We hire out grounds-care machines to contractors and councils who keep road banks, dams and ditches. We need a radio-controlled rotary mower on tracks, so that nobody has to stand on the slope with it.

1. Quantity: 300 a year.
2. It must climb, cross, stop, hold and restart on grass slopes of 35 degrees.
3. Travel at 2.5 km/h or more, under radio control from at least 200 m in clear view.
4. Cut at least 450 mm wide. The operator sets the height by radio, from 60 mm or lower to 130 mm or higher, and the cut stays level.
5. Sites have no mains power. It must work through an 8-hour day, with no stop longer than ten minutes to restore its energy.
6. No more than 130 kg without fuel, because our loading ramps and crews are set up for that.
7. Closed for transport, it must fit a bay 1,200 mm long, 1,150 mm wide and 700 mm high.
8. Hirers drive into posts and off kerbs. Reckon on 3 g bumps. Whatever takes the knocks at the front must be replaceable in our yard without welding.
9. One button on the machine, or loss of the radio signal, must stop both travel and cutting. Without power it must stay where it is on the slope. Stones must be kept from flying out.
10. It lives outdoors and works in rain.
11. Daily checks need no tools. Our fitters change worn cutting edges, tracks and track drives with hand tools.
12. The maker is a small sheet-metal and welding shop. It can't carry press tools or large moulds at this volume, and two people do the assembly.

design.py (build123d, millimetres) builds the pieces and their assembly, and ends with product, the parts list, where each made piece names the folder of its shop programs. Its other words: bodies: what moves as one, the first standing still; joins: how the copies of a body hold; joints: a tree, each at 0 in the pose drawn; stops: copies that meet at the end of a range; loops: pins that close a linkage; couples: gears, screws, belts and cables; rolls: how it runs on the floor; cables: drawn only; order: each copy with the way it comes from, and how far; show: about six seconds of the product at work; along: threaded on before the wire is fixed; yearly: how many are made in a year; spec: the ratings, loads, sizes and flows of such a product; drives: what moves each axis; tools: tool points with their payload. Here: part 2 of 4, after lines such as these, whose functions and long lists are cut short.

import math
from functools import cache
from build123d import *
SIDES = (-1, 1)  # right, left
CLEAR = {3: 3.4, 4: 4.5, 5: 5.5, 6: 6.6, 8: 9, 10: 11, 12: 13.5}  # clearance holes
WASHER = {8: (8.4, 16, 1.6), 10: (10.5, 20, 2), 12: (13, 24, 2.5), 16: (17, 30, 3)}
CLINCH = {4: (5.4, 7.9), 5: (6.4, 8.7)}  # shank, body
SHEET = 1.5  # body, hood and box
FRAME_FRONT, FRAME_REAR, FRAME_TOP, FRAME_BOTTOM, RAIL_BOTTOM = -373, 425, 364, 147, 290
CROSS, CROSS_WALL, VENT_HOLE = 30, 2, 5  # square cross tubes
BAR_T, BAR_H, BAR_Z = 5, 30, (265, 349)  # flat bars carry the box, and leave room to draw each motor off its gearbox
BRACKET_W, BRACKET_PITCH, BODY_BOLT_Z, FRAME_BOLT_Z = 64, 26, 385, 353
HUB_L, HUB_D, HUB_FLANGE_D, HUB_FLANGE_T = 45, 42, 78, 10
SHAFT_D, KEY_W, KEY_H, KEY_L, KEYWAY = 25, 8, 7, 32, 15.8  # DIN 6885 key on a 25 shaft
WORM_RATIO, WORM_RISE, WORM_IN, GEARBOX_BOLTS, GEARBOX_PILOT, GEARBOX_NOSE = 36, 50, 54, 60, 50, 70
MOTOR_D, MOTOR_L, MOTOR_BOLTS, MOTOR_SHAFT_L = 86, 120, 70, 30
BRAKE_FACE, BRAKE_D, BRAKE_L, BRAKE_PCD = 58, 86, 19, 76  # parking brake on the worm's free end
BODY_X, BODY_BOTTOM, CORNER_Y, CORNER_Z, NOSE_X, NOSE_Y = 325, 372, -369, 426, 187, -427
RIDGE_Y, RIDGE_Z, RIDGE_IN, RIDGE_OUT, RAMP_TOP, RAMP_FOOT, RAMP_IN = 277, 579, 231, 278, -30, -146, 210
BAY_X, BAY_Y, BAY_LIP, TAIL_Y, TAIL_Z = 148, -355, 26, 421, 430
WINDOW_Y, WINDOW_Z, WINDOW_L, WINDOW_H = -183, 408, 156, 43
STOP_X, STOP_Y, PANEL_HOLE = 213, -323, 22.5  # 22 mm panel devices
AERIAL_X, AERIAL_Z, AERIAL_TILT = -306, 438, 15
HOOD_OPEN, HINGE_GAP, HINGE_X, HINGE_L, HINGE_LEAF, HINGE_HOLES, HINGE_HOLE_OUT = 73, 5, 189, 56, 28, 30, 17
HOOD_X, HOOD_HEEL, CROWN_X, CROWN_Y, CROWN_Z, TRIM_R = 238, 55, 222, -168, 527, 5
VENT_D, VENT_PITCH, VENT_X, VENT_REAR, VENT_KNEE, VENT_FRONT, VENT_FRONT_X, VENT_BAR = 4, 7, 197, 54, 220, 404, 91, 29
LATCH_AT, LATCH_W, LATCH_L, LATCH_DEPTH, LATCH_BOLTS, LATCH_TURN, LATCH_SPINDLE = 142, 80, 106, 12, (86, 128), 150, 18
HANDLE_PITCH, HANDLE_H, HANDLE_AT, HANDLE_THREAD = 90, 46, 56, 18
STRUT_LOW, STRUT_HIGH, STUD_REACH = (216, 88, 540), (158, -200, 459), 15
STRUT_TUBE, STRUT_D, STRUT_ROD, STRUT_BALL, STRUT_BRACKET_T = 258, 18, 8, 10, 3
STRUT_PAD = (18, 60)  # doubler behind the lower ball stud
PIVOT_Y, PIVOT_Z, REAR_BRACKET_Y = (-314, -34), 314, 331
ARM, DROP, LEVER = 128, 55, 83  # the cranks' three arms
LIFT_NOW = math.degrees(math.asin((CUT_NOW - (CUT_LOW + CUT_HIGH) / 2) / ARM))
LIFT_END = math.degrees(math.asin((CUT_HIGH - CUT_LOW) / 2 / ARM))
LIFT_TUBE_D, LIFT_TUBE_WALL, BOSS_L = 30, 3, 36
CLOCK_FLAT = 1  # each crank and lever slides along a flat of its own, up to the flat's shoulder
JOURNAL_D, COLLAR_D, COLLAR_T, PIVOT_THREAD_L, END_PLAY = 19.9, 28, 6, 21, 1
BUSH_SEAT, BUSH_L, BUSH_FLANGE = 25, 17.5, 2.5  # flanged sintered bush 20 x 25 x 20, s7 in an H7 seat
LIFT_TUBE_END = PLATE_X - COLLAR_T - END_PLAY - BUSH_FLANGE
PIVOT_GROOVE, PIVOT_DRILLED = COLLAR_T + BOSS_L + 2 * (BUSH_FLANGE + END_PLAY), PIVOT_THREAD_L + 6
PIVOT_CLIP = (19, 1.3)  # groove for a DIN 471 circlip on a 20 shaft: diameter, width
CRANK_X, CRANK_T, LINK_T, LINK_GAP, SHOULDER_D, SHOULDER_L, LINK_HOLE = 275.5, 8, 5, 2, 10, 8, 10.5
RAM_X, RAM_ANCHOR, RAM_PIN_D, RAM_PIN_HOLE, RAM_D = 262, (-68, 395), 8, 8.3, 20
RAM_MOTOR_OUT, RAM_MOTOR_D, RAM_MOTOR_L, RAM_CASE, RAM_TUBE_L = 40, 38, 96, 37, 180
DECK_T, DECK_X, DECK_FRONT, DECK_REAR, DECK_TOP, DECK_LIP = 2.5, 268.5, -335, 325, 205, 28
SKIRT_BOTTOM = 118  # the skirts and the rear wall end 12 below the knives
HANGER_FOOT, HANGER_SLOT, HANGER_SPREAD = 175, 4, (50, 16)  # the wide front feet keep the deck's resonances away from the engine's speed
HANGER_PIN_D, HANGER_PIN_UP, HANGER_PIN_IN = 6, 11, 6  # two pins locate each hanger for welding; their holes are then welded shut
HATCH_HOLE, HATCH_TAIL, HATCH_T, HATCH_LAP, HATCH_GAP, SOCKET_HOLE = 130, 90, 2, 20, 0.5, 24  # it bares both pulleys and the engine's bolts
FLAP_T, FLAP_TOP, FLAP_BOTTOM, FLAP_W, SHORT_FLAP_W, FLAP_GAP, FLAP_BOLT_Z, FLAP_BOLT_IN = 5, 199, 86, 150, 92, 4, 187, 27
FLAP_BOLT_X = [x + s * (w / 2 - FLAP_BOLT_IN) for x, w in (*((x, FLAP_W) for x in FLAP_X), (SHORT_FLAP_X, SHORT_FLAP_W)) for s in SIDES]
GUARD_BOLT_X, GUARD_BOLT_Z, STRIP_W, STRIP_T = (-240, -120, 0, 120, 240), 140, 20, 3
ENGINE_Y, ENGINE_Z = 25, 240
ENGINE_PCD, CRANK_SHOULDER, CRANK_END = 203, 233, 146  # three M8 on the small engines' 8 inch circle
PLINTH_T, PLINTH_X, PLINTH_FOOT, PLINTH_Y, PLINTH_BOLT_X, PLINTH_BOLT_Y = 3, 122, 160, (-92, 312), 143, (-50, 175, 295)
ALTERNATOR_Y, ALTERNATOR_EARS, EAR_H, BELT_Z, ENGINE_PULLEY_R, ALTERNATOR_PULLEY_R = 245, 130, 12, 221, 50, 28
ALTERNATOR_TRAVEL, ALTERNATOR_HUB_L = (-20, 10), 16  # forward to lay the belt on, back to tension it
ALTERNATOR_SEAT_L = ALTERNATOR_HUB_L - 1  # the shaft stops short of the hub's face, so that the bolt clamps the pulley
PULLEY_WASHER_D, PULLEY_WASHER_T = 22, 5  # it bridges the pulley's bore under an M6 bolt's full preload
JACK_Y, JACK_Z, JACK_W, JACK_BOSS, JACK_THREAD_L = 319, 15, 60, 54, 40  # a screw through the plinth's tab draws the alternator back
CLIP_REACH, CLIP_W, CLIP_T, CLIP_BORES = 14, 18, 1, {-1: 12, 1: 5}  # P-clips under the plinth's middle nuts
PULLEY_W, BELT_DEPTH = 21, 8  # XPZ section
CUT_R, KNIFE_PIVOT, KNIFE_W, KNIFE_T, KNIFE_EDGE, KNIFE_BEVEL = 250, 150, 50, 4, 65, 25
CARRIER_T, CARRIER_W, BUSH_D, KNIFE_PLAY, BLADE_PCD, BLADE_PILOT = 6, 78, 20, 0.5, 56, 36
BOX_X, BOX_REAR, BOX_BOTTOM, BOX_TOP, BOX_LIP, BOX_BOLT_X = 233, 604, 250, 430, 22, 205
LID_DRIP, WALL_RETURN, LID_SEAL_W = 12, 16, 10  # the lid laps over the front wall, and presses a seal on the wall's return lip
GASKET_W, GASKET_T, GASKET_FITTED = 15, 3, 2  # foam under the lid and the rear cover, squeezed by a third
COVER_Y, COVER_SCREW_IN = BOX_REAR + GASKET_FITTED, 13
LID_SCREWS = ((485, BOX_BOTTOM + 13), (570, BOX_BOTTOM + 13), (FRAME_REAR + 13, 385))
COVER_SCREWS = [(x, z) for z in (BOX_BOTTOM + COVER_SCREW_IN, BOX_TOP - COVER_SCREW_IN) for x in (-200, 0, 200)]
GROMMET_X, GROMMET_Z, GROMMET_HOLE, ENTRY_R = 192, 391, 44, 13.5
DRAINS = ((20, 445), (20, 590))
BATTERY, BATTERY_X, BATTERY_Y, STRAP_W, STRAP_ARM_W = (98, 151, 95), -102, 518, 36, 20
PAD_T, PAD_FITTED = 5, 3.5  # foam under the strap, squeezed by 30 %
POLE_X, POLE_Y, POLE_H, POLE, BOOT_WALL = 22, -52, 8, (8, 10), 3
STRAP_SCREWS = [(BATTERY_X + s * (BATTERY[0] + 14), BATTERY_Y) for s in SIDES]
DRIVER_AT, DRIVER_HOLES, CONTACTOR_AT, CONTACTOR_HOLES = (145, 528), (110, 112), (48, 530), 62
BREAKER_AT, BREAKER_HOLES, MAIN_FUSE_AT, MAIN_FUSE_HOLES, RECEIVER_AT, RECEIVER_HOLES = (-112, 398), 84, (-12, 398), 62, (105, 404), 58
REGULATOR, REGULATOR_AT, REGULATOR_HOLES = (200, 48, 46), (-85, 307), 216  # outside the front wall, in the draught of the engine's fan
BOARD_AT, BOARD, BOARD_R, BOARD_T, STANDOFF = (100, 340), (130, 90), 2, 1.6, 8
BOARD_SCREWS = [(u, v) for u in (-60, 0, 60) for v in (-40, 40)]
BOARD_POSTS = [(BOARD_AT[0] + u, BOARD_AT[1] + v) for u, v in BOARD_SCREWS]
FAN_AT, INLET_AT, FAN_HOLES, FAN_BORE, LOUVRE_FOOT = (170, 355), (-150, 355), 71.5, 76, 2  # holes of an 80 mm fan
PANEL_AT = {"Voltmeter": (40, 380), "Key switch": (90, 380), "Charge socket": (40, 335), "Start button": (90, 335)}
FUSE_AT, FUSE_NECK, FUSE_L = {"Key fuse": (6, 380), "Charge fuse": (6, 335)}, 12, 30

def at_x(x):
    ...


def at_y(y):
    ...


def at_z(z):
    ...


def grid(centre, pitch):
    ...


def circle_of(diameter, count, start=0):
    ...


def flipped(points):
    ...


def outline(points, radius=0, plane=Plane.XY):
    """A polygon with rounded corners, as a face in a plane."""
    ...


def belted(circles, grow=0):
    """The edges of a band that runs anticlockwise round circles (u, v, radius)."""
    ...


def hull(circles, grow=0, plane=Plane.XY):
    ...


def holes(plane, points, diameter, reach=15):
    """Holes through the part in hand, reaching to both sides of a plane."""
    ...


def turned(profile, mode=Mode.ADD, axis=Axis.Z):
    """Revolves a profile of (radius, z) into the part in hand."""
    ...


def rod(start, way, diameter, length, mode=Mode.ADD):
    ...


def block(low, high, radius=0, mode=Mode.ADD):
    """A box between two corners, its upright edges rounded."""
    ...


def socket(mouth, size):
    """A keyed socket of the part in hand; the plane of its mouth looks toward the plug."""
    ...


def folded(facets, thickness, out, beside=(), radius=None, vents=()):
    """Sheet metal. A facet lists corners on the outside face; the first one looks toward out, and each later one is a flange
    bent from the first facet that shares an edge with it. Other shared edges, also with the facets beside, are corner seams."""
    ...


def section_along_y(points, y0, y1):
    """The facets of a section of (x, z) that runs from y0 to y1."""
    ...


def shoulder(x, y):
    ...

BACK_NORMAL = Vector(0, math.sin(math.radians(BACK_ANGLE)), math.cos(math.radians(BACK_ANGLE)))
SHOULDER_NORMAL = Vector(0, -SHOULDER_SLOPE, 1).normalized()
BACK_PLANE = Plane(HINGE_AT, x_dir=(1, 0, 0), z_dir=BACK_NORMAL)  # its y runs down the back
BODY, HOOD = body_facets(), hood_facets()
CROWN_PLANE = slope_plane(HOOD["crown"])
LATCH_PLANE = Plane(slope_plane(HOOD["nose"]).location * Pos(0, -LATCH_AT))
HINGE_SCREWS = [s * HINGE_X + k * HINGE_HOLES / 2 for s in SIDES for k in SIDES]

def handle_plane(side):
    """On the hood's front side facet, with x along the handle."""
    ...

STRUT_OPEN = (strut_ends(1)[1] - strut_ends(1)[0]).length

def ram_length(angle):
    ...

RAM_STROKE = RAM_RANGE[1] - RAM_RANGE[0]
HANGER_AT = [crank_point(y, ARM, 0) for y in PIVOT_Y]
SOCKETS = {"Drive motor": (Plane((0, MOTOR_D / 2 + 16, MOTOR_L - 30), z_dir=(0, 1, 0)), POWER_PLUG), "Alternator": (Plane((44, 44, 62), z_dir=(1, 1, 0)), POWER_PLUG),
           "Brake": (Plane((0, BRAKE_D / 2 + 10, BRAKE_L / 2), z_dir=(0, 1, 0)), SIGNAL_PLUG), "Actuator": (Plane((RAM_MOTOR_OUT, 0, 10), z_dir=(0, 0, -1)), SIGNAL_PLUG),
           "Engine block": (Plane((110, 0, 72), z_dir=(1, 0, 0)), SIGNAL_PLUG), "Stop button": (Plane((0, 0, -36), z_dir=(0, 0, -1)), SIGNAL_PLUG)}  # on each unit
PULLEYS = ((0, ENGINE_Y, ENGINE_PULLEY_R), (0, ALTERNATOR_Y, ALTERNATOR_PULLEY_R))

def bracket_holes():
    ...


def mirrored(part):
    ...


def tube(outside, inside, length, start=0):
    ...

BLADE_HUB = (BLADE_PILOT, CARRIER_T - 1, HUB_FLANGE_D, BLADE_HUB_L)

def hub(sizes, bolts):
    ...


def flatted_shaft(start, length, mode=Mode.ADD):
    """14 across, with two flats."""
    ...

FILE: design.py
def make_gearbox_worm():
    """z runs toward the motor; its hollow end takes the motor's flatted shaft, and its stub the brake's disc."""
    with BuildPart() as p:
        turned([(0, -BRAKE_FACE), (10, -BRAKE_FACE), (10, -24.5), (12, -24.5), (12, 24.5), (10, 24.5), (10, GEARBOX_NOSE - 2), (0, GEARBOX_NOSE - 2)])
        flatted_shaft(GEARBOX_NOSE, -MOTOR_SHAFT_L - 1, Mode.SUBTRACT)
        flatted_shaft(-BRAKE_FACE, -13)
    return p.part


def make_brake():
    """Springs press its disc until the coil is fed; z = 0 is its mounting face."""
    with BuildPart() as p:
        turned([(10.5, 0), (BRAKE_D / 2, 0), (BRAKE_D / 2, BRAKE_L), (10.5, BRAKE_L), (10.5, 6.1), (34.2, 6.1), (34.2, 1.9), (10.5, 1.9)])
        holes(Plane.XY, circle_of(BRAKE_PCD, 3, 270), CLEAR[4], BRAKE_L)
        socket(*SOCKETS["Brake"])
    return p.part


def make_brake_disc():
    with BuildPart() as p:
        turned([(0, 0), (10, 0), (10, 2), (34, 2), (34, 6), (10, 6), (10, 12), (0, 12)])
        flatted_shaft(0, 12, Mode.SUBTRACT)
    return p.part


def make_drive_motor():
    """z = 0 is the flange's face."""
    with BuildPart() as p:
        block((-MOTOR_D / 2, -MOTOR_D / 2, 0), (MOTOR_D / 2, MOTOR_D / 2, 8), 6)
        turned([(0, 8), (MOTOR_D / 2 - 4, 8), (MOTOR_D / 2 - 4, MOTOR_L - 4), (MOTOR_D / 2 - 8, MOTOR_L), (0, MOTOR_L)])
        block((-15, MOTOR_D / 2 - 8, MOTOR_L - 45), (15, MOTOR_D / 2 + 4, MOTOR_L - 15), 3)
        socket(*SOCKETS["Drive motor"])
        turned([(0, 0), (7.55, 0), (7.55, 16), (22, 16), (22, 96), (7.55, 96), (7.55, 112), (0, 112)], Mode.SUBTRACT)
        holes(Plane.XY, grid((0, 0), (MOTOR_BOLTS, MOTOR_BOLTS)), CLEAR[6], 8)
    return p.part


def make_drive_rotor():
    with BuildPart() as p:
        turned([(0, 0), (7.5, 0), (7.5, 16.5), (21.5, 16.5), (21.5, 95.5), (7.5, 95.5), (7.5, 111), (0, 111)])
        flatted_shaft(0, -MOTOR_SHAFT_L)
    return p.part


# ---------------------------------------------------------------- body and hood

STOP_PLANE = Plane(shoulder(STOP_X, STOP_Y), x_dir=(1, 0, 0), z_dir=SHOULDER_NORMAL)


def both(facets, *names):
    return [f for name in names for f in (facets[name], flipped(facets[name]))]


def make_body_top():
    with BuildPart() as p:
        add(folded([BODY["top"], BODY["nose"], *both(BODY, "corner", "side")], SHEET, (0, 0, 1), [BODY["back"], BODY["tail"], *both(BODY, "wall", "ramp")]))
        holes(Plane.YZ, [(y, BODY_BOLT_Z) for y, _ in bracket_holes()], CLEAR[8], BODY_X + 1)
        with BuildSketch(Plane.YZ):
            with Locations((WINDOW_Y, WINDOW_Z)):
                RectangleRounded(WINDOW_L, WINDOW_H, 2)
        extrude(amount=BODY_X + 1, both=True, mode=Mode.SUBTRACT)
        holes(STOP_PLANE, [(0, 0)], PANEL_HOLE)
    return p.part


def make_left_cheek():
    with BuildPart() as p:
        add(folded([BODY[name] for name in ("ridge", "ramp", "lip", "wall")], SHEET, (0, 0, 1), [BODY["top"], BODY["back"]]))
        holes(at_x(RIDGE_IN), [STRUT_LOW[1:]], 8.4, 5)
    return p.part


def make_right_cheek():
    return mirrored(make_left_cheek())


def make_strut_pad():
    with BuildPart() as p:
        with BuildSketch():
            RectangleRounded(*STRUT_PAD, 3)
        extrude(amount=STRUT_BRACKET_T)
        holes(Plane.XY, [(0, 0)], 8.4)
    return p.part


def make_body_back():
    with BuildPart() as p:
        add(folded([BODY["back"], BODY["tail"]], SHEET, BACK_NORMAL, [BODY["top"], *both(BODY, "side", "wall", "ridge")]))
        holes(BACK_PLANE, [(x, HINGE_HOLE_OUT) for x in HINGE_SCREWS], CLEAR[5])
        holes(at_y(TAIL_Y), [(AERIAL_X, AERIAL_Z)], CLEAR[6], 3)
    return p.part


def vent_rows():
    """The hood's three perforated fields, as rows of hole centres in the crown's plane."""
    rows, depth = [], VENT_FRONT - VENT_REAR
    for k in range(int(depth / (VENT_PITCH * 0.866)) + 1):
        v = VENT_REAR + k * VENT_PITCH * 0.866
        middle = VENT_X * (VENT_FRONT - v) / depth
        edge = min(VENT_X, VENT_FRONT_X + (VENT_X - VENT_FRONT_X) * (VENT_FRONT - v) / (VENT_FRONT - VENT_KNEE))
        across = [(j + k % 2 / 2) * VENT_PITCH for j in range(-30, 30)]
        rows.append([(u, -v) for u in across if abs(u) <= middle or middle + VENT_BAR <= abs(u) <= edge])
    return rows


@cache
def hood_shell():
    return folded([HOOD["crown"], HOOD["heel"], HOOD["nose"], *both(HOOD, "rear side", "middle side", "front side")], SHEET, (0, 0, 1))


def hood_blank():
    """The hood without its perforation."""
    with BuildPart() as p:
        add(hood_shell())
        holes(BACK_PLANE, [(x, -HINGE_HOLE_OUT) for x in HINGE_SCREWS], CLEAR[5], 3)
        with BuildSketch(LATCH_PLANE):
            RectangleRounded(LATCH_W + 1, LATCH_L + 1, 6)
        extrude(amount=3, both=True, mode=Mode.SUBTRACT)
        holes(LATCH_PLANE, grid((0, 0), LATCH_BOLTS), CLEAR[4], 3)
        for s in SIDES:
            holes(handle_plane(s), [(k * HANDLE_PITCH / 2, 0) for k in SIDES], CLEAR[6], 3)
    return p.part


def make_hood():
    rings = [Wire.make_circle(VENT_D / 2, Plane((u, v, 0))) for row in vent_rows() for u, v in row]
    field = [(-VENT_X - 6, 6 - VENT_REAR), (-VENT_X - 6, -VENT_KNEE - 6), (-VENT_FRONT_X - 6, -VENT_FRONT - 4)]
    border = outline(field + [(-u, v) for u, v in field[::-1]])
    with BuildPart() as p:
        add(hood_blank())
        extrude(CROWN_PLANE * border, amount=3, both=True, mode=Mode.SUBTRACT)
        add(Solid.extrude(CROWN_PLANE * Face(border.outer_wire(), rings), CROWN_PLANE.z_dir * -SHEET))
    return p.part


def make_left_strut_bracket():
    """Its top leg ends on the inside of the hood's front side facet."""
    (x, y, z), inside = STRUT_HIGH, handle_plane(1).offset(-SHEET - 0.1)
    x, top, half = x + STUD_REACH, z + 22, 17
    meets = lambda v: (inside.origin.X - (inside.z_dir.Y * (v - inside.origin.Y) + inside.z_dir.Z * (top - inside.origin.Z)) / inside.z_dir.X, v, top)
    with BuildPart() as p:
        add(folded([[(x, y - half, z - 12), (x, y + half, z - 12), (x, y + half, top), (x, y - half, top)],
                    [(x, y + half, top), (x, y - half, top), meets(y - half), meets(y + half)]], STRUT_BRACKET_T, (-1, 0, 0)))
        fillet(p.edges().filter_by(Axis.X).group_by(Axis.Z)[0], 5)
        holes(at_x(x), [(y, z)], 8.4, 5)
    return p.part


def make_right_strut_bracket():
    return mirrored(make_left_strut_bracket())


def make_edge_trim():
    rim = [Vector(p) for p in HOOD["rim"]]
    rim[0], rim[-1] = (a + (b - a).normalized() * 4 for a, b in ((rim[0], rim[1]), (rim[-1], rim[-2])))
    with BuildPart() as p:
        with BuildLine() as path:
            FilletPolyline(*rim, radius=TRIM_R + 3)
        with BuildSketch(Plane(rim[0], z_dir=rim[1] - rim[0])):
            RegularPolygon(TRIM_R, 10)
        sweep(path=path.wire())
        add(hood_shell(), mode=Mode.SUBTRACT)
    return p.part.solids().sort_by(SortBy.VOLUME)[-1]


def hinge_leaf(way, knuckles):
    with BuildPart() as p:
        block((-HINGE_L / 2, min(way * HINGE_GAP, way * HINGE_LEAF), -SHEET - 2), (HINGE_L / 2, max(way * HINGE_GAP, way * HINGE_LEAF), -SHEET), 1)
        for start, length in knuckles:
            rod((start, 0, 0), (1, 0, 0), 8, length)
            block((start, min(0, way * (HINGE_GAP + 1)), -SHEET - 2), (start + length, max(0, way * (HINGE_GAP + 1)), -SHEET))
        holes(Plane.XY, [(s * HINGE_HOLES / 2, way * HINGE_HOLE_OUT) for s in SIDES], CLEAR[5])
        rod((-HINGE_L / 2, 0, 0), (1, 0, 0), 4 if way > 0 else 4.1, HINGE_L, Mode.ADD if way > 0 else Mode.SUBTRACT)
    return p.part


def make_hinge_base():
    return hinge_leaf(1, [(-HINGE_L / 2, 14), (HINGE_L / 2 - 14, 14)])


def make_hinge_flap():
    return hinge_leaf(-1, [(14.2 - HINGE_L / 2, HINGE_L - 28.4)])


def make_handle():
    foot, top = HANDLE_PITCH / 2, HANDLE_H
    with BuildPart() as p:
        extrude(outline([(-foot - 8, 0), (-foot - 6, top - 12), (-foot + 6, top), (foot - 6, top), (foot + 6, top - 12), (foot + 8, 0), (foot - 8, 0), (foot - 7, top - 17),
                         (foot - 12, top - 10), (12 - foot, top - 10), (7 - foot, top - 17), (8 - foot, 0)], 2, Plane.XZ), amount=8, both=True)
        holes(Plane.XY, [(s * foot, 0) for s in SIDES], 6, HANDLE_THREAD)
    return p.part


def make_latch_pan():
    with BuildPart() as p:
        block((-LATCH_BOLTS[0] / 2 - 7, -LATCH_BOLTS[1] / 2 - 7, 0), (LATCH_BOLTS[0] / 2 + 7, LATCH_BOLTS[1] / 2 + 7, 1.5), 7)
        block((-LATCH_W / 2, -LATCH_L / 2, -LATCH_DEPTH), (LATCH_W / 2, LATCH_L / 2, 0), 6)
        block((1.5 - LATCH_W / 2, 1.5 - LATCH_L / 2, 1.5 - LATCH_DEPTH), (LATCH_W / 2 - 1.5, LATCH_L / 2 - 1.5, 1.5), 5, Mode.SUBTRACT)
        block((-30, -LATCH_SPINDLE - 22, -LATCH_DEPTH - 3), (30, -LATCH_SPINDLE + 24, -LATCH_DEPTH), 4)  # riveted cover of the detent
        for x, y in grid((0, -LATCH_SPINDLE), (40, 32)):
            rod((x, y, -LATCH_DEPTH - 3), (0, 0, -1), 5, 1.2)
        holes(at_z(-LATCH_DEPTH - 3), [(-21, -LATCH_SPINDLE)], 6, 3)
        rod((0, -LATCH_SPINDLE, -LATCH_DEPTH), (0, 0, -1), 22, 9)
        holes(Plane.XY, [(0, -LATCH_SPINDLE)], 12.1, 30)
        holes(Plane.XY, grid((0, 0), LATCH_BOLTS), CLEAR[4], 3)
    return p.part


def make_latch_cam():
    """T handle, spindle and cam of the bought latch."""
    with BuildPart() as p:
        extrude(hull([(0, -24, 7), (0, 24, 7)], plane=at_z(-4)), amount=8)
        rod((0, 0, 1.6 - LATCH_DEPTH), (0, 0, 1), 22, 8)
        rod((0, 0, -4), (0, 0, -1), 12, 24)
        extrude(hull([(0, 0, 11), (*circle_of(62, 1, 38)[0], 4)], plane=at_z(-LATCH_DEPTH - 9.1)), amount=-3)
    return p.part


def ball_socket(z, way):
    """A ball end that opens toward +x."""
    rod((0, 0, z), (0, 0, way), 9, 24)
    rod((-7, 0, z), (1, 0, 0), 15, 9.5)
    add(Solid.make_sphere(STRUT_BALL / 2 + 0.05, Plane((0, 0, z))), mode=Mode.SUBTRACT)
    rod((0, 0, z), (1, 0, 0), STRUT_BALL - 0.6, 8, Mode.SUBTRACT)


def make_strut_tube():
    with BuildPart() as p:
        turned([(0, 22), (STRUT_D / 2 - 2, 22), (STRUT_D / 2, 24), (STRUT_D / 2, STRUT_TUBE), (STRUT_ROD / 2 + 0.05, STRUT_TUBE), (STRUT_ROD / 2 + 0.05, STRUT_TUBE - 12),
                (7.55, STRUT_TUBE - 12), (7.55, 40), (0, 40)])
        add(Solid.make_torus(STRUT_D / 2 + 1.5, 2.2, Plane((0, 0, STRUT_TUBE - 18))), mode=Mode.SUBTRACT)  # the crimp that holds the rod's guide
        ball_socket(0, 1)
    return p.part


def make_strut_rod():
    with BuildPart() as p:
        turned([(0, STRUT_TUBE - 22), (7.5, STRUT_TUBE - 22), (7.5, STRUT_TUBE - 12), (STRUT_ROD / 2, STRUT_TUBE - 12), (STRUT_ROD / 2, STRUT_OPEN - 20), (0, STRUT_OPEN - 20)])
        ball_socket(STRUT_OPEN, -1)
    return p.part


def make_ball_stud():
    with BuildPart() as p:
        with BuildSketch():
            RegularPolygon(6, 6, major_radius=False)
        extrude(amount=3)
        rod((0, 0, -13), (0, 0, 1), 8, 13)
        rod((0, 0, 3), (0, 0, 1), 5, STUD_REACH - 5)
        add(Solid.make_sphere(STRUT_BALL / 2, Plane((0, 0, STUD_REACH))))
    return p.part


# ---------------------------------------------------------------- deck lift

CRANK_FLAT_L, LEVER_FLAT_L = LIFT_TUBE_END - CRANK_X, LIFT_TUBE_END - RAM_X + LINK_T / 2


def clock_flat(turn, start, end):
    """A flat along the tube in hand; it faces +y, turned by so many degrees."""
    add(Rot(0, 0, turn) * Solid.make_box(LIFT_TUBE_D, CLOCK_FLAT, abs(end - start), Plane((-LIFT_TUBE_D / 2, LIFT_TUBE_D / 2 - CLOCK_FLAT, min(start, end)))), mode=Mode.SUBTRACT)


def clocked_hole(turn):
    """The hole that slides over such a flat."""
    with BuildSketch(Plane.YZ) as bore:
        Circle(LIFT_TUBE_D / 2 + 0.15)
        with PolarLocations(LIFT_TUBE_D - CLOCK_FLAT + 0.15, 1, turn):
            Rectangle(LIFT_TUBE_D, LIFT_TUBE_D, mode=Mode.SUBTRACT)
    extrude(bore.sketch, amount=CRANK_T, both=True, mode=Mode.SUBTRACT)


def make_lift_tube():
    with BuildPart() as p:
        add(tube(LIFT_TUBE_D, LIFT_TUBE_D - 2 * LIFT_TUBE_WALL, 2 * LIFT_TUBE_END, -LIFT_TUBE_END))
        for s in SIDES:
            holes(at_z(s * LIFT_TUBE_END), [(0, 0)], BUSH_SEAT, BUSH_L + BUSH_FLANGE)
            for turn, length in ((0, CRANK_FLAT_L), (90, LEVER_FLAT_L)):
                clock_flat(turn, s * LIFT_TUBE_END, s * (LIFT_TUBE_END - length))
    return p.part


def make_crank_boss():
    with BuildPart() as p:
        add(tube(LIFT_TUBE_D, BUSH_SEAT, BOSS_L))
        clock_flat(0, 0, CRANK_FLAT_L)
    return p.part


CRANK_HOLES = ((ARM, 0), (0, -DROP))


def make_lift_crank():
    with BuildPart() as p:
        for y, z in CRANK_HOLES:
            extrude(hull([(0, 0, LIFT_TUBE_D / 2 + 8), (y, z, 12)], plane=Plane.YZ), amount=CRANK_T / 2, both=True)
        clocked_hole(0)
        holes(Plane.YZ, CRANK_HOLES, 8)
    return p.part


def make_lift_lever():
    with BuildPart() as p:
        extrude(hull([(0, 0, LIFT_TUBE_D / 2 + 8), (0, LEVER, 11)], plane=Plane.YZ), amount=LINK_T / 2, both=True)
        clocked_hole(90)
        holes(Plane.YZ, [(0, LEVER)], RAM_PIN_HOLE)
    return p.part


def make_tie_rod():
    ends = [(0, 0), (PIVOT_Y[1] - PIVOT_Y[0], 0)]
    with BuildPart() as p:
        extrude(hull([(*end, 12) for end in ends], plane=Plane.YZ), amount=LINK_T / 2, both=True)
        holes(Plane.YZ, ends, LINK_HOLE)
    return p.part


PIVOT_L = PIVOT_GROOVE + 4
PIVOT_PROFILE = [(COLLAR_D / 2, 0), (COLLAR_D / 2, COLLAR_T), (JOURNAL_D / 2, COLLAR_T), (JOURNAL_D / 2, PIVOT_L - 1), (JOURNAL_D / 2 - 1, PIVOT_L)]


def make_pivot_pin():
    with BuildPart() as p:
        turned([(0, 0), *PIVOT_PROFILE, (0, PIVOT_L)])
        add(tube(COLLAR_D, *PIVOT_CLIP, PIVOT_GROOVE), mode=Mode.SUBTRACT)
        turned([(0, 0), (6, 0), (6, PIVOT_THREAD_L), (5.1, PIVOT_THREAD_L), (5.1, PIVOT_DRILLED), (0, PIVOT_DRILLED + 3)], Mode.SUBTRACT)
    return p.part


def make_pivot_bush():
    seat = BUSH_SEAT / 2 + 0.02
    with BuildPart() as p:
        turned([(10, -BUSH_L), (seat, -BUSH_L), (seat, 0), (LIFT_TUBE_D / 2, 0), (LIFT_TUBE_D / 2, BUSH_FLANGE), (10, BUSH_FLANGE)])
    return p.part


def make_link_screw():
    """z = 0 is the shoulder's end."""
    with BuildPart() as p:
        turned([(0, -CRANK_T), (4, -CRANK_T), (4, 0), (SHOULDER_D / 2 - 0.3, 0), (SHOULDER_D / 2, 0.3), (SHOULDER_D / 2, SHOULDER_L), (8, SHOULDER_L), (8, SHOULDER_L + 6), (7, SHOULDER_L + 7), (0, SHOULDER_L + 7)])
        with BuildSketch(at_z(SHOULDER_L + 7)):
            RegularPolygon(2.5, 6, major_radius=False)
        extrude(amount=-4, mode=Mode.SUBTRACT)
    return p.part


def fork(z, depth):
    """The slot and pin hole of an actuator's end; the pin lies along x."""
    block((-LINK_T / 2 - 0.5, -RAM_D, min(z - depth, z + depth)), (LINK_T / 2 + 0.5, RAM_D, max(z - depth, z + depth)), mode=Mode.SUBTRACT)
    holes(Plane.YZ, [(0, z)], RAM_PIN_D + 0.1, RAM_D / 2 + 1)


def make_actuator():
    """Gear case and tube; z runs from the rear pin toward the ram."""
    with BuildPart() as p:
        rod((0, 0, -10), (0, 0, 1), RAM_D, 26)
        fork(0, 15)
        extrude(hull([(0, 0, 17), (RAM_MOTOR_OUT, 0, 20)], plane=at_z(16)), amount=RAM_CASE - 16)
        socket(*SOCKETS["Actuator"])
        block((-14, -14, RAM_CASE), (14, 14, RAM_TUBE_L), 8)
        turned([(0, 40), (12, 40), (12, 51 + RAM_STROKE), (RAM_D / 2 + 0.05, 51 + RAM_STROKE), (RAM_D / 2 + 0.05, RAM_TUBE_L), (0, RAM_TUBE_L)], Mode.SUBTRACT)
    return p.part


def make_actuator_motor():
    with BuildPart() as p:
        turned([(0, 0), (RAM_MOTOR_D / 2, 0), (RAM_MOTOR_D / 2, RAM_MOTOR_L - 2), (RAM_MOTOR_D / 2 - 2, RAM_MOTOR_L), (0, RAM_MOTOR_L)])
    return p.part


def make_actuator_ram():
    eye = ram_length(LIFT_NOW)
    nut = 40.5 + eye - ram_length(-LIFT_END)
    with BuildPart() as p:
        turned([(0, nut), (11.9, nut), (11.9, nut + 10), (RAM_D / 2, nut + 10), (RAM_D / 2, eye + 9), (RAM_D / 2 - 1, eye + 10), (0, eye + 10)])
        fork(eye, 21)
    return p.part


CLIP_GROOVE = (6, 0.8, RAM_D + 0.5)  # for a DIN 6799 clip: diameter, width, distance from the head
ACTUATOR_PIN = [(6, 3), (6, 0), (RAM_PIN_D / 2 - 0.025, 0), (RAM_PIN_D / 2 - 0.025, -RAM_D - 3.5), (RAM_PIN_D / 2 - 0.525, -RAM_D - 4)]


def make_actuator_pin():
    with BuildPart() as p:
        turned([(0, 3), *ACTUATOR_PIN, (0, ACTUATOR_PIN[-1][1])])
        add(tube(12, CLIP_GROOVE[0], CLIP_GROOVE[1], -CLIP_GROOVE[2] - CLIP_GROOVE[1]), mode=Mode.SUBTRACT)
    return p.part


# ---------------------------------------------------------------- deck, cutter and engine

PLINTH_BOLTS = [(s * PLINTH_BOLT_X, y) for s in SIDES for y in PLINTH_BOLT_Y]
ENGINE_BOLTS = [(x, y + ENGINE_Y) for x, y in circle_of(ENGINE_PCD, 3, 90)]
ALTERNATOR_BOLTS = [(s * ALTERNATOR_EARS / 2, ALTERNATOR_Y) for s in SIDES]
HATCH_OPENING = ((0, ENGINE_Y, HATCH_HOLE / 2), (0, ALTERNATOR_Y, HATCH_TAIL / 2))
HATCH_HALF_SCREWS = ((55, -42), (78, 95), (40, 285))
HATCH_SCREWS = [(s * x, y) for s in SIDES for x, y in HATCH_HALF_SCREWS]


def hanger_pins(n):
    """(y, z) of the locating holes of a front (0) or rear (1) hanger, from its eye."""
    return [(s * (HANGER_SPREAD[n] - HANGER_PIN_IN), HANGER_FOOT + HANGER_PIN_UP - HANGER_AT[n][1]) for s in SIDES]


def make_deck():
    """The rear wall is welded to both skirts at the corners."""
    wall = lambda y, low: [(-DECK_X, y, DECK_TOP), (DECK_X, y, DECK_TOP), (DECK_X, y, low), (-DECK_X, y, low)]
    skirt = lambda x: [(x, DECK_FRONT, DECK_TOP), (x, DECK_REAR, DECK_TOP), (x, DECK_REAR, SKIRT_BOTTOM), (x, DECK_FRONT + 14, SKIRT_BOTTOM), (x, DECK_FRONT + 14, FLAP_TOP)]
    with BuildPart() as p:
        add(folded([*section_along_y([(-DECK_X, DECK_TOP), (DECK_X, DECK_TOP)], DECK_FRONT, DECK_REAR), wall(DECK_FRONT, DECK_TOP - DECK_LIP), wall(DECK_REAR, SKIRT_BOTTOM),
                    skirt(-DECK_X), skirt(DECK_X)], DECK_T, (0, 0, 1)))
        extrude(hull(HATCH_OPENING, plane=at_z(DECK_TOP)), amount=-DECK_T, mode=Mode.SUBTRACT)
        holes(at_z(DECK_TOP), ENGINE_BOLTS[1:], SOCKET_HOLE)
        holes(at_z(DECK_TOP), HATCH_SCREWS, CLINCH[5][0])
        holes(at_z(DECK_TOP), PLINTH_BOLTS, CLEAR[8])
        holes(at_y(DECK_FRONT), [(x, FLAP_BOLT_Z) for x in FLAP_BOLT_X], CLEAR[6], 5)
        holes(at_y(DECK_REAR), [(x, GUARD_BOLT_Z) for x in GUARD_BOLT_X], CLEAR[6], 5)
        holes(Plane.YZ, [(y + u, z + v) for n, (y, z) in enumerate(HANGER_AT) for u, v in hanger_pins(n)], HANGER_PIN_D, DECK_X + 1)
    return p.part


def make_belt_hatch():
    """One of two halves, which come off with the cutter in place."""
    front, rear = ((x, y, r + HATCH_LAP) for x, y, r in HATCH_OPENING)
    right, left = ((*at, SOCKET_HOLE / 2 + 8) for at in ENGINE_BOLTS[1:])
    with BuildPart() as p:
        extrude(hull([front, left, rear, right]), amount=HATCH_T / 2, both=True)
        split(bisect_by=at_x(HATCH_GAP / 2))
        holes(Plane.XY, [(0, ENGINE_Y)], HUB_D + 8)
        holes(Plane.XY, HATCH_HALF_SCREWS, CLEAR[5])
    return p.part


def hanger_blank(n, head):
    """z = 0 is its pin."""
    foot = HANGER_FOOT - HANGER_AT[n][1]
    with BuildPart() as p:
        extrude(hull([(0, 0, head), *((s * HANGER_SPREAD[n], foot + 7, 7) for s in SIDES)], plane=Plane.YZ), amount=LINK_T / 2, both=True)
        holes(Plane.YZ, hanger_pins(n), HANGER_PIN_D)
    return p.part


def make_hanger():
    with BuildPart() as p:
        add(hanger_blank(0, 12))
        holes(Plane.YZ, [(0, 0)], LINK_HOLE)
    return p.part

def make_slotted_hanger():
    """The rear pair; the slot takes up what the welded deck and frame are off in length."""
    with BuildPart() as p:
        add(hanger_blank(1, 12 + HANGER_SLOT / 2))
        with BuildSketch(Plane.YZ):
            SlotCenterToCenter(HANGER_SLOT, LINK_HOLE)
        extrude(amount=LINK_T, both=True, mode=Mode.SUBTRACT)
    return p.part


def make_plinth():
    """A hat section over the belt."""
    foot = DECK_TOP + PLINTH_T
    facets = section_along_y([(-PLINTH_FOOT, foot), (-PLINTH_X, foot), (-PLINTH_X, ENGINE_Z), (PLINTH_X, ENGINE_Z), (PLINTH_X, foot), (PLINTH_FOOT, foot)], *PLINTH_Y)
    tongue = [(s * JACK_W / 2, y, ENGINE_Z) for s in (1, -1) for y in (PLINTH_Y[1], JACK_Y)[::s]]
    tab = [(s * JACK_W / 2, JACK_Y, z) for s in SIDES for z in (ENGINE_Z, ENGINE_Z + JACK_Z + 12)[::s]]
    middle, travel = sum(ALTERNATOR_TRAVEL) / 2, ALTERNATOR_TRAVEL[1] - ALTERNATOR_TRAVEL[0]
    with BuildPart() as p:
        add(folded([facets[2][:3] + tongue + facets[2][3:], *(facets[k] for k in (1, 3, 0, 4)), tab], PLINTH_T, (0, 0, 1)))
        fillet(p.edges().filter_by(Axis.Y).group_by(Axis.Z)[-1], 8)
        holes(at_z(ENGINE_Z), [(0, ENGINE_Y)], HATCH_HOLE)
        holes(at_z(ENGINE_Z), ENGINE_BOLTS, CLEAR[8])
        holes(at_z(DECK_TOP), PLINTH_BOLTS, CLEAR[8])
        holes(at_y(JACK_Y), [(0, ENGINE_Z + JACK_Z)], CLEAR[8], 5)
        with BuildSketch(at_z(ENGINE_Z)):
            with Locations(*((x, y + middle) for x, y in ALTERNATOR_BOLTS)):  # they keep the square necks of the bolts from turning
                SlotCenterToCenter(travel, CLEAR[8], rotation=90)
            with Locations((0, ALTERNATOR_Y + middle)):  # the alternator lifts out with its pulley on
                SlotCenterToCenter(travel, 2 * ALTERNATOR_PULLEY_R + BELT_DEPTH + 4, rotation=90)
        extrude(amount=-PLINTH_T, mode=Mode.SUBTRACT)
    return p.part


def cable_clip(bore):
    """A rubber-lined P-clip; z = 0 is the underside of its ears."""
    r = bore / 2 + CLIP_T + 0.5
    with BuildPart() as p:
        extrude(hull([(0, 0, CLIP_W / 2), (CLIP_REACH - CLIP_W / 2 + 1, 0, CLIP_W / 2)]), amount=2 * CLIP_T)
        block((0, -CLIP_W / 2, 0), (CLIP_REACH + bore / 2, CLIP_W / 2, 2 * CLIP_T))
        rod((CLIP_REACH + bore / 2, -CLIP_W / 2, r), (0, 1, 0), 2 * r, CLIP_W)
        holes(Plane.XZ, [(CLIP_REACH + bore / 2, r)], bore)
        holes(Plane.XY, [(0, 0)], WASHER[8][0])
    return p.part


def hung(width, top, bottom, thickness, bolts, bolt_z=FLAP_BOLT_Z):
    """A flap or a clamp strip along the deck's lip or wall."""
    with BuildPart() as p:
        extrude(outline([(-width / 2, bottom), (width / 2, bottom), (width / 2, top), (-width / 2, top)], 3, Plane.XZ), amount=thickness / 2, both=True)
        holes(Plane.XZ, [(x, bolt_z) for x in bolts], CLEAR[6])
    return p.part


def make_flap():
    return hung(FLAP_W, FLAP_TOP, FLAP_BOTTOM, FLAP_T, [s * (FLAP_W / 2 - FLAP_BOLT_IN) for s in SIDES])


def make_short_flap():
    return hung(SHORT_FLAP_W, FLAP_TOP, FLAP_BOTTOM, FLAP_T, [s * (SHORT_FLAP_W / 2 - FLAP_BOLT_IN) for s in SIDES])


def make_rear_guard():
    """It hangs outside the steel wall; folded in under the wall, it ends 18 short of the knives' circle."""
    return hung(2 * DECK_X, GUARD_BOLT_Z + FLAP_TOP - FLAP_BOLT_Z, FLAP_BOTTOM, FLAP_T, GUARD_BOLT_X, GUARD_BOLT_Z)


def make_front_strip():
    return hung(2 * DECK_X - 10, FLAP_BOLT_Z + STRIP_W / 2, FLAP_BOLT_Z - STRIP_W / 2, STRIP_T, FLAP_BOLT_X)


def make_rear_strip():
    return hung(2 * DECK_X - 10, GUARD_BOLT_Z + STRIP_W / 2, GUARD_BOLT_Z - STRIP_W / 2, STRIP_T, GUARD_BOLT_X, GUARD_BOLT_Z)


def make_blade_hub():
    return hub(BLADE_HUB, circle_of(BLADE_PCD, 4, 45))


def make_carrier():
    with BuildPart() as p:
        for s in SIDES:
            extrude(hull([(0, 0, CARRIER_W / 2), (s * KNIFE_PIVOT, 0, 22)]), amount=CARRIER_T)
        holes(Plane.XY, [(0, 0)], BLADE_PILOT + 0.3)
        holes(Plane.XY, circle_of(BLADE_PCD, 4, 45), CLEAR[8])
        holes(Plane.XY, circle_of(2 * KNIFE_PIVOT, 2), CLEAR[10])
    return p.part


KNIFE_L = round(math.sqrt(CUT_R ** 2 - (KNIFE_W / 2) ** 2)) - KNIFE_PIVOT
KNIFE_RUNOUT = KNIFE_L - KNIFE_EDGE


def knife_blank():
    """The edge stands proud of the shank, so the grinding wheel runs out at both ends."""
    waist = KNIFE_W / 2 - KNIFE_T / math.tan(math.radians(KNIFE_BEVEL)) - 1
    with BuildPart() as p:
        with BuildSketch():
            Circle(KNIFE_W / 2 - 3)
            add(outline([(0, KNIFE_W / 2 - 3), (0, -waist), (KNIFE_RUNOUT, -waist), (KNIFE_RUNOUT + 6, -KNIFE_W / 2), (KNIFE_L, -KNIFE_W / 2), (KNIFE_L, KNIFE_W / 2)]))
        extrude(amount=KNIFE_T)
        holes(Plane.XY, [(0, 0)], BUSH_D + 0.3)
    return p.part


def make_knife():
    run = (KNIFE_T + 1) / math.tan(math.radians(KNIFE_BEVEL))
    with BuildPart() as p:
        add(knife_blank())
        extrude(outline([(-KNIFE_W / 2, 0), (-KNIFE_W / 2, KNIFE_T + 1), (run - KNIFE_W / 2, KNIFE_T + 1)], plane=at_x(KNIFE_RUNOUT - 5)), amount=KNIFE_L, mode=Mode.SUBTRACT)
    return p.part


KNIFE_BUSH_BORE = 10.5
KNIFE_BUSH = [(15, -3), (15, 0), (BUSH_D / 2, 0), (BUSH_D / 2, KNIFE_T + KNIFE_PLAY - 0.3), (BUSH_D / 2 - 0.3, KNIFE_T + KNIFE_PLAY)]


def make_knife_bush():
    with BuildPart() as p:
        turned([(0, KNIFE_BUSH[0][1]), *KNIFE_BUSH, (0, KNIFE_BUSH[-1][1])])
        holes(Plane.XY, [(0, 0)], KNIFE_BUSH_BORE)
    return p.part


def pulley(radius, bore):
    """z = 0 is its shoulder end; the belt's inside lies at the radius less half its depth."""
    z, root, rim = BELT_Z - CRANK_SHOULDER, radius - BELT_DEPTH / 2, radius + BELT_DEPTH / 2
    with BuildPart() as p:
        turned([(bore / 2, 0), (min(radius - 8, 22), 0), (min(radius - 8, 22), z + 8), (rim, z + 8), (rim, z + 5), (root, z + 2.3), (root, z - 2.3), (rim, z - 5), (rim, z - 8),
                (min(radius - 8, 22), z - 8), (min(radius - 8, 22), -PULLEY_W), (bore / 2, -PULLEY_W)])
    return p.part


def make_engine_pulley():
    with BuildPart() as p:
        add(pulley(ENGINE_PULLEY_R, SHAFT_D))
        block((0, -KEY_W / 2, -PULLEY_W), (KEYWAY, KEY_W / 2, 0), mode=Mode.SUBTRACT)
    return p.part


def make_belt():
    band = lambda grow, z: Wire(belted(PULLEYS, grow)).moved(Pos(0, 0, z))
    with BuildPart() as p:
        add(Solid.extrude(Face(band(BELT_DEPTH / 2, -4.9), [band(-BELT_DEPTH / 2, -4.9)]), (0, 0, 9.8)))
        for s in SIDES:
            add(Solid.make_loft([band(-BELT_DEPTH / 2 - 0.3, s * 2.15), band(BELT_DEPTH / 2 + 0.3, s * 5.05)], ruled=True), mode=Mode.SUBTRACT)
    return p.part


CRANK_KEY_L = 80  # one key for pulley and blade hub


def make_crank_key():
    with BuildPart() as p:
        block((KEYWAY - 0.3 - KEY_H, -KEY_W / 2, 5), (KEYWAY - 0.3, KEY_W / 2, 5 + CRANK_KEY_L))
    return p.part


# The bought engine's parts stand on its mounting face, about the crankshaft; its piston, valves and small fittings are left out
ENGINE_DECK, SHROUD_TOP, STARTER_R, STARTER_H, STARTER_FLANGE_T = 122, 200, 104, 48, 4
STARTER_PILLARS = circle_of(2 * STARTER_R - 8, 6, 25)  # every other one takes a screw
STARTER_MOTOR_AT, STARTER_STUD_WAY, STARTER_STUD_L, STARTER_STUD_Z = (-98, 48), Vector(-1, 1).normalized(), 42, (45, 80)


def make_engine_block():
    with BuildPart() as p:
        turned([(0, 0), (88, 0), (92, 30), (96, 34), (96, 42), (92, 46), (90, ENGINE_DECK), (0, ENGINE_DECK)])
        for x, y in circle_of(ENGINE_PCD, 3, 90):
            extrude(hull([(0.7 * x, 0.7 * y, 24), (x, y, 12)]), amount=20)
        rod((-15, -60, 72), (0, -1, 0), 84, 135)
        for k in range(9):
            block((-67, -100 - 10 * k, 24), (37, -97 - 10 * k, 118))
        block((-60, -208, 30), (30, -190, ENGINE_DECK), 4)
        block((-50, -232, 40), (20, -208, 108), 10)
        rod((20, -165, 72), (1, 0, 0), 36, 52)  # carburettor
        rod((-50, -165, 72), (-1, 0, 0), 30, 32)  # exhaust stub
        rod((*STARTER_MOTOR_AT, 25), (0, 0, 1), 56, ENGINE_DECK - 25)
        for z in STARTER_STUD_Z:
            rod((*STARTER_MOTOR_AT, z), STARTER_STUD_WAY, 8, STARTER_STUD_L)
        rod((72, 40, 30), (0.4, 0.2, 1), 20, 85)  # oil filler
        block((84, -12, 60), (104, 12, 84), 2)
        socket(*SOCKETS["Engine block"])  # ignition, solenoid and earth
        turned([(0, 0), (15.05, 0), (15.05, 20), (70, 20), (70, 104), (15.05, 104), (15.05, ENGINE_DECK), (0, ENGINE_DECK)], Mode.SUBTRACT)
        holes(Plane.XY, circle_of(ENGINE_PCD, 3, 90), 8, 20)
    return p.part


def make_crankshaft():
    seat, end = CRANK_SHOULDER - ENGINE_Z, CRANK_END - ENGINE_Z
    with BuildPart() as p:
        turned([(0, end), (SHAFT_D / 2 - 0.5, end), (SHAFT_D / 2, end + 0.5), (SHAFT_D / 2, seat), (15, seat), (15, 20.5), (45, 20.5), (45, 45), (15, 45), (15, 79), (45, 79), (45, 103.5),
                (15, 103.5), (15, ENGINE_DECK + 6), (84, ENGINE_DECK + 6), (84, ENGINE_DECK + 36), (0, ENGINE_DECK + 36)])
        block((KEYWAY - 0.3 - KEY_H, -KEY_W / 2, end + 5), (SHAFT_D, KEY_W / 2, end + 5 + CRANK_KEY_L), mode=Mode.SUBTRACT)
        rod((0, 0, end), (0, 0, 1), 10, 26, Mode.SUBTRACT)
    return p.part


def make_engine_shroud():
    plan = [(0, 0, 113), (-84, -218, 20), (44, -218, 20)]
    slope = Plane((0, -100, SHROUD_TOP), x_dir=(1, 0, 0), z_dir=(0, -0.2, 1))
    with BuildPart() as p:
        extrude(hull(plan, plane=at_z(ENGINE_DECK)), amount=SHROUD_TOP - ENGINE_DECK)
        split(bisect_by=slope, keep=Keep.BOTTOM)
        fillet([e for e in p.edges() if e.bounding_box().min.Z > ENGINE_DECK + 20 and abs(e.center().Y + 100) + abs(e.center().X) > 20], 7)
        panel = slope.offset(-3)  # a sunk panel with a fan of wedges
        extrude(outline([(-78, -12), (-54, -122), (28, -122), (56, -48), (62, -12)], 6, panel), amount=8, mode=Mode.SUBTRACT)
        for root, left, right in (((-66, -15), (-10, -46), (4, -22)), ((-56, -34), (-16, -108), (-2, -82)), ((24, -15), (4, -78), (40, -44))):
            loft([outline([root, left, right], plane=panel), Vertex(panel.from_local_coords((Vector(left) + Vector(right)) * 0.42 + Vector(root) * 0.16 + Vector(0, 0, 3.5)))])
        with BuildSketch(slope):
            with Locations((-90, -22)):
                Ellipse(7, 16)
        extrude(amount=-1, mode=Mode.SUBTRACT)
        rod((0, 0, ENGINE_DECK), (0, 0, 1), 174, SHROUD_TOP - ENGINE_DECK, Mode.SUBTRACT)
        holes(at_z(SHROUD_TOP), STARTER_PILLARS[::2], 6, 12)
    return p.part


def make_recoil_starter():
    flange, top = STARTER_FLANGE_T, STARTER_H
    grip = Axis((-106, 134, 15), (5, 0.4, 3))
    with BuildPart() as p:
        turned([(STARTER_R - 5, 0), (STARTER_R + 5, 0), (STARTER_R + 5, flange), (STARTER_R - 2, flange), (82, top - 8), (78, top - 3), (73, top - 2), (71, top - 3), (33, top - 1.5), (31, top + 0.5),
                (28, top + 0.5), (27, top), (0, top), (0, top - 4), (74, top - 7), (STARTER_R - 5, 3)])
        openings = [Rot(0, 0, 60 * field + 10.5 * k + 39) * Solid.make_box(36, 15 - row, 6, Plane((74, row / 2 - 7.5, 7 + 8 * row))) for field in range(6) for k in range(4) for row in range(4)]
        add(openings, mode=Mode.SUBTRACT)
        for x, y in STARTER_PILLARS:
            rod((x, y, 0), (0, 0, 1), 20, flange)
            rod((x, y, flange), (0, 0, 1), 14, 14, Mode.SUBTRACT)
        holes(Plane.XY, STARTER_PILLARS, CLEAR[6], flange)
        rod((-56, 60, 30), (-0.2, 1, 0.08), 13, 78)  # rope guide and grip
        turned([(0, 0), (5, 1), (8, 6), (9, 42), (8, 78), (5, 83), (0, 84)], axis=grip)
    return p.part


def make_starter_screw():
    with BuildPart() as p:
        add(hexagon(8, 6))
        turned([(0, 0), (6.5, 0), (6.5, 1), (4, 2), (0, 2)])
        shank(6, 14)
    return p.part


def make_air_cleaner():
    lid = Plane((0, -100, ENGINE_DECK + 68), x_dir=(1, 0, 0), z_dir=(0, -0.1, 1))
    with BuildPart() as p:
        extrude(hull([(98, -218, 22), (116, -216, 26), (144, -112, 24), (126, -108, 20)], plane=at_z(ENGINE_DECK - 20)), amount=100)
        split(bisect_by=lid, keep=Keep.BOTTOM)
        fillet(p.faces().sort_by(Axis.Z)[-1].edges(), 16)
        block((72, -195, 48), (118, -140, ENGINE_DECK - 20), 6)
        with BuildSketch(lid):  # the lobed knob that holds its cover
            with Locations((134, -44)):
                Circle(14)
                with PolarLocations(13, 6):
                    Circle(5)
        extrude(amount=6)
    return p.part


def make_fuel_tank():
    with BuildPart() as p:
        block((-115, 60, ENGINE_DECK - 16), (115, 180, ENGINE_DECK + 52), 35)
        fillet(p.edges().group_by(Axis.Z)[-1], 12)
        rod((0, 0, ENGINE_DECK), (0, 0, 1), 226, 80, Mode.SUBTRACT)
        rod((0, 0, 0), (0, 0, 1), 226, ENGINE_DECK, Mode.SUBTRACT)
        block((-140, 0, 0), (140, 96, 200), mode=Mode.SUBTRACT)
        rod((66, 140, ENGINE_DECK + 52), (0, 0, 1), 46, 16)  # filler cap
    return p.part


def make_silencer():
    with BuildPart() as p:
        block((-160, -215, 28), (-82, -105, 114), 16)
        fillet(p.edges().group_by(Axis.Z)[-1] + p.edges().group_by(Axis.Z)[0], 8)
        rod((-120, -210, 55), (0, -1, 0), 22, 30)
        rod((-120, -215, 55), (0, -1, 0), 19, 30, Mode.SUBTRACT)
    return p.part


def make_heat_shield():
    """A slotted cover on two studs of the silencer."""
    with BuildPart() as p:
        add(folded(section_along_y([(-118, 21), (-168, 21), (-168, 121), (-118, 121)], -218, -102), 1, (0, 0, -1), radius=8))
        for y in (-185, -135):
            rod((-167, y, 71), (1, 0, 0), 10, 7)
        with BuildSketch(at_x(-168)):
            with Locations(*[(-160, z) for z in (42, 54, 88, 100)]):
                SlotOverall(84, 5)
        extrude(amount=1, mode=Mode.SUBTRACT)
    return p.part


def make_alternator():
    """z = 0 is its mounting face."""
    with BuildPart() as p:
        turned([(0, 0), (50, 0), (50, 80), (44, 88), (0, 88)])
        extrude(hull([(-ALTERNATOR_EARS / 2, 0, 11), (ALTERNATOR_EARS / 2, 0, 11)]), amount=EAR_H)
        rod((0, 0, JACK_Z), (0, 1, 0), 18, JACK_BOSS)
        socket(*SOCKETS["Alternator"])
        turned([(0, 0), (10.05, 0), (10.05, 22), (31, 22), (31, 72), (10.05, 72), (10.05, 82), (0, 82)], Mode.SUBTRACT)
        holes(Plane.XY, [(s * ALTERNATOR_EARS / 2, 0) for s in SIDES], CLEAR[8], EAR_H)
        rod((0, JACK_BOSS, JACK_Z), (0, -1, 0), 8, JACK_THREAD_L, Mode.SUBTRACT)
    return p.part


def make_alternator_rotor():
    seat = CRANK_SHOULDER - ENGINE_Z
    end = seat - ALTERNATOR_SEAT_L
    with BuildPart() as p:
        turned([(0, end), (7.5, end), (7.5, seat), (10, seat), (10, 22.5), (30.5, 22.5), (30.5, 71.5), (10, 71.5), (10, 81), (0, 81)])
        block((0, -2.5, end), (9.5, 2.5, seat))  # its key
        rod((0, 0, end), (0, 0, 1), 6, 16, Mode.SUBTRACT)
    return p.part


def make_alternator_pulley():
    with BuildPart() as p:
        add(pulley(ALTERNATOR_PULLEY_R, 15))
        rod((0, 0, -ALTERNATOR_HUB_L), (0, 0, -1), 24, PULLEY_W, Mode.SUBTRACT)  # its washer lies in this recess
        block((0, -2.5, -PULLEY_W), (9.8, 2.5, 0), mode=Mode.SUBTRACT)
    return p.part


def make_pulley_washer():
    return tube(PULLEY_WASHER_D, CLEAR[6], PULLEY_WASHER_T)


# ---------------------------------------------------------------- electrical box

pair_of = lambda at, pitch: [(at[0] + s * pitch / 2, at[1]) for s in SIDES]
FLOOR_SCREWS = grid(DRIVER_AT, DRIVER_HOLES) + [(CONTACTOR_AT[0], CONTACTOR_AT[1] + s * CONTACTOR_HOLES / 2) for s in SIDES]
WALL_SCREWS = pair_of(BREAKER_AT, BREAKER_HOLES) + pair_of(MAIN_FUSE_AT, MAIN_FUSE_HOLES) + pair_of(RECEIVER_AT, RECEIVER_HOLES)
REGULATOR_SCREWS = pair_of(REGULATOR_AT, REGULATOR_HOLES)
BOX_BOLTS = [(s * BOX_BOLT_X, z) for s in SIDES for z in BAR_Z]
FAN_SCREWS, INLET_SCREWS = (grid(at, (FAN_HOLES, FAN_HOLES)) for at in (FAN_AT, INLET_AT))
EAR_T = 3  # mounting ears of the bought electrics
WALL_TOP = BOX_TOP - SHEET - GASKET_FITTED


def make_box_tray():
    front, rear, low, high, lip = FRAME_REAR, BOX_REAR, BOX_BOTTOM, WALL_TOP, BOX_BOTTOM + BOX_LIP
    side_lip = lambda x: [(x, front, low), (x, rear, low), (x, rear, lip), (x, front + BOX_LIP + 4, lip)]
    wall_lip = lambda x: [(x, front, low), (x, front, high - 4), (x, front + BOX_LIP, high - 4), (x, front + BOX_LIP, lip + 4)]
    half = [(BOX_X, front, low), (BOX_X, front, high - 4), (BOX_X - 4, front, high - 4), (BOX_X - 4, front, high)]
    wall = half + flipped(half)[::-1]
    with BuildPart() as p:
        add(folded([*section_along_y([(-BOX_X, low), (BOX_X, low)], front, rear), wall, [(-BOX_X, rear, low), (BOX_X, rear, low), (BOX_X, rear, lip), (-BOX_X, rear, lip)],
                    *(f(s * BOX_X) for f in (side_lip, wall_lip) for s in SIDES), *section_along_y([(4 - BOX_X, high), (BOX_X - 4, high)], front, front + WALL_RETURN)], SHEET, (0, 0, -1)))
        holes(at_y(front), BOX_BOLTS, CLEAR[8], 3)
        holes(at_y(front), [(s * GROMMET_X, GROMMET_Z) for s in SIDES], GROMMET_HOLE, 3)
        holes(at_y(front), WALL_SCREWS + REGULATOR_SCREWS, CLINCH[4][0], 3)
        holes(at_y(front), BOARD_POSTS, 4.2, 3)
        holes(at_z(low), FLOOR_SCREWS, CLINCH[4][0], 3)
        holes(at_z(low), STRAP_SCREWS, CLINCH[5][0], 3)
        holes(at_z(low), DRAINS, VENT_HOLE, 3)
        holes(Plane.YZ, LID_SCREWS, CLINCH[5][0], BOX_X + 1)
        holes(at_y(rear), COVER_SCREWS[:3], CLINCH[5][0], 3)
    return p.part


def make_box_lid():
    x, front, drip, low = BOX_X + SHEET, FRAME_REAR - SHEET - 0.2, BOX_TOP - LID_DRIP, BOX_BOTTOM + BOX_LIP + 0.2
    mitre = [(x, BOX_REAR, BOX_TOP), (x - BOX_LIP, BOX_REAR, BOX_TOP - BOX_LIP)]
    apron = [(x, front, BOX_TOP), (x, front, drip)]
    side = [*apron, (x, FRAME_REAR, drip - 4), (x, FRAME_REAR, BOX_BOTTOM), (x, BOX_REAR - 5, BOX_BOTTOM), (x, BOX_REAR - 5, low), (x, BOX_REAR, low), mitre[0]]
    side_lip = [*mitre, (x - BOX_LIP, BOX_REAR, low), (x, BOX_REAR, low)]
    with BuildPart() as p:
        add(folded([*section_along_y([(-x, BOX_TOP), (x, BOX_TOP)], front, BOX_REAR), side, flipped(side),
                    *(half + flipped(half)[::-1] for half in (mitre, apron)), side_lip, flipped(side_lip)], SHEET, (0, 0, 1)))
        holes(Plane.YZ, LID_SCREWS, CLEAR[5], x + 1)
        holes(at_y(BOX_REAR), COVER_SCREWS[3:], CLINCH[5][0], 3)
    return p.part


def make_rear_cover():
    x = BOX_X + SHEET
    with BuildPart() as p:
        extrude(outline([(-x, BOX_BOTTOM), (x, BOX_BOTTOM), (x, BOX_TOP), (-x, BOX_TOP)], 4, Plane.XZ), amount=-SHEET)
        holes(Plane.XZ, COVER_SCREWS, CLEAR[5])
        holes(Plane.XZ, PANEL_AT.values(), PANEL_HOLE)
        holes(Plane.XZ, FUSE_AT.values(), FUSE_NECK + 0.5)
        holes(Plane.XZ, FAN_SCREWS + INLET_SCREWS, CLEAR[4])
        holes(Plane.XZ, (FAN_AT, INLET_AT), FAN_BORE)
    return p.part


def make_lid_seal():
    with BuildPart() as p:
        block((-BOX_X + SHEET, FRAME_REAR + WALL_RETURN - LID_SEAL_W - 2, WALL_TOP), (BOX_X - SHEET, FRAME_REAR + WALL_RETURN - 2, WALL_TOP + GASKET_T))
    return p.part


def make_cover_gasket():
    """z = 0 lies on the cover, and y points up."""
    centre_line = (2 * (BOX_X + SHEET - COVER_SCREW_IN), BOX_TOP - BOX_BOTTOM - 2 * COVER_SCREW_IN)
    with BuildPart() as p:
        with BuildSketch():
            with Locations((0, (BOX_TOP + BOX_BOTTOM) / 2)):
                Rectangle(*(size + GASKET_W for size in centre_line))
                Rectangle(*(size - GASKET_W for size in centre_line), mode=Mode.SUBTRACT)
        extrude(amount=GASKET_T)
        holes(Plane.XY, COVER_SCREWS, CLINCH[5][0] + 0.6)
    return p.part


def make_battery_strap():
    side, top = BATTERY[0] + SHEET + 0.5, BATTERY[2] + PAD_FITTED + SHEET
    end, half, arm = BATTERY[1] / 2 + SHEET + 0.5, STRAP_W / 2, STRAP_ARM_W / 2
    facets = section_along_y([(-side - 20, SHEET), (-side, SHEET), (-side, top), (side, top), (side, SHEET), (side + 20, SHEET)], -half, half)
    cross = [(s * x, s * y, top) for s in SIDES for x, y in ((side, -half), (side, half), (arm, half), (arm, end), (-arm, end), (-arm, half))]
    hooks = [[(-arm, y, top), (arm, y, top), (arm, y, top - 20), (-arm, y, top - 20)] for y in (-end, end)]
    with BuildPart() as p:
        add(folded([cross, *hooks, *(facets[k] for k in (1, 3, 0, 4))], SHEET, (0, 0, 1)))
        holes(Plane.XY, [(x - BATTERY_X, 0) for x, _ in STRAP_SCREWS], CLEAR[5], 3)
    return p.part


def make_battery_pad():
    with BuildPart() as p:
        block((8 - BATTERY[0], 3 - STRAP_W / 2, -PAD_T), (BATTERY[0] - 8, STRAP_W / 2 - 3, 0))
    return p.part


def make_control_board():
    with BuildPart() as p:
        with BuildSketch():
            RectangleRounded(*BOARD, BOARD_R)
        extrude(amount=BOARD_T)
        holes(Plane.XY, BOARD_SCREWS, 3.2)
    return p.part


def make_battery():
    w, l, h = BATTERY
    with BuildPart() as p:
        block((-w / 2, -l / 2, 0), (w / 2, l / 2, h), 4)
        for s in SIDES:
            block((s * POLE_X - POLE[0] / 2, POLE_Y - POLE[1] / 2, h), (s * POLE_X + POLE[0] / 2, POLE_Y + POLE[1] / 2, h + POLE_H))
    return p.part
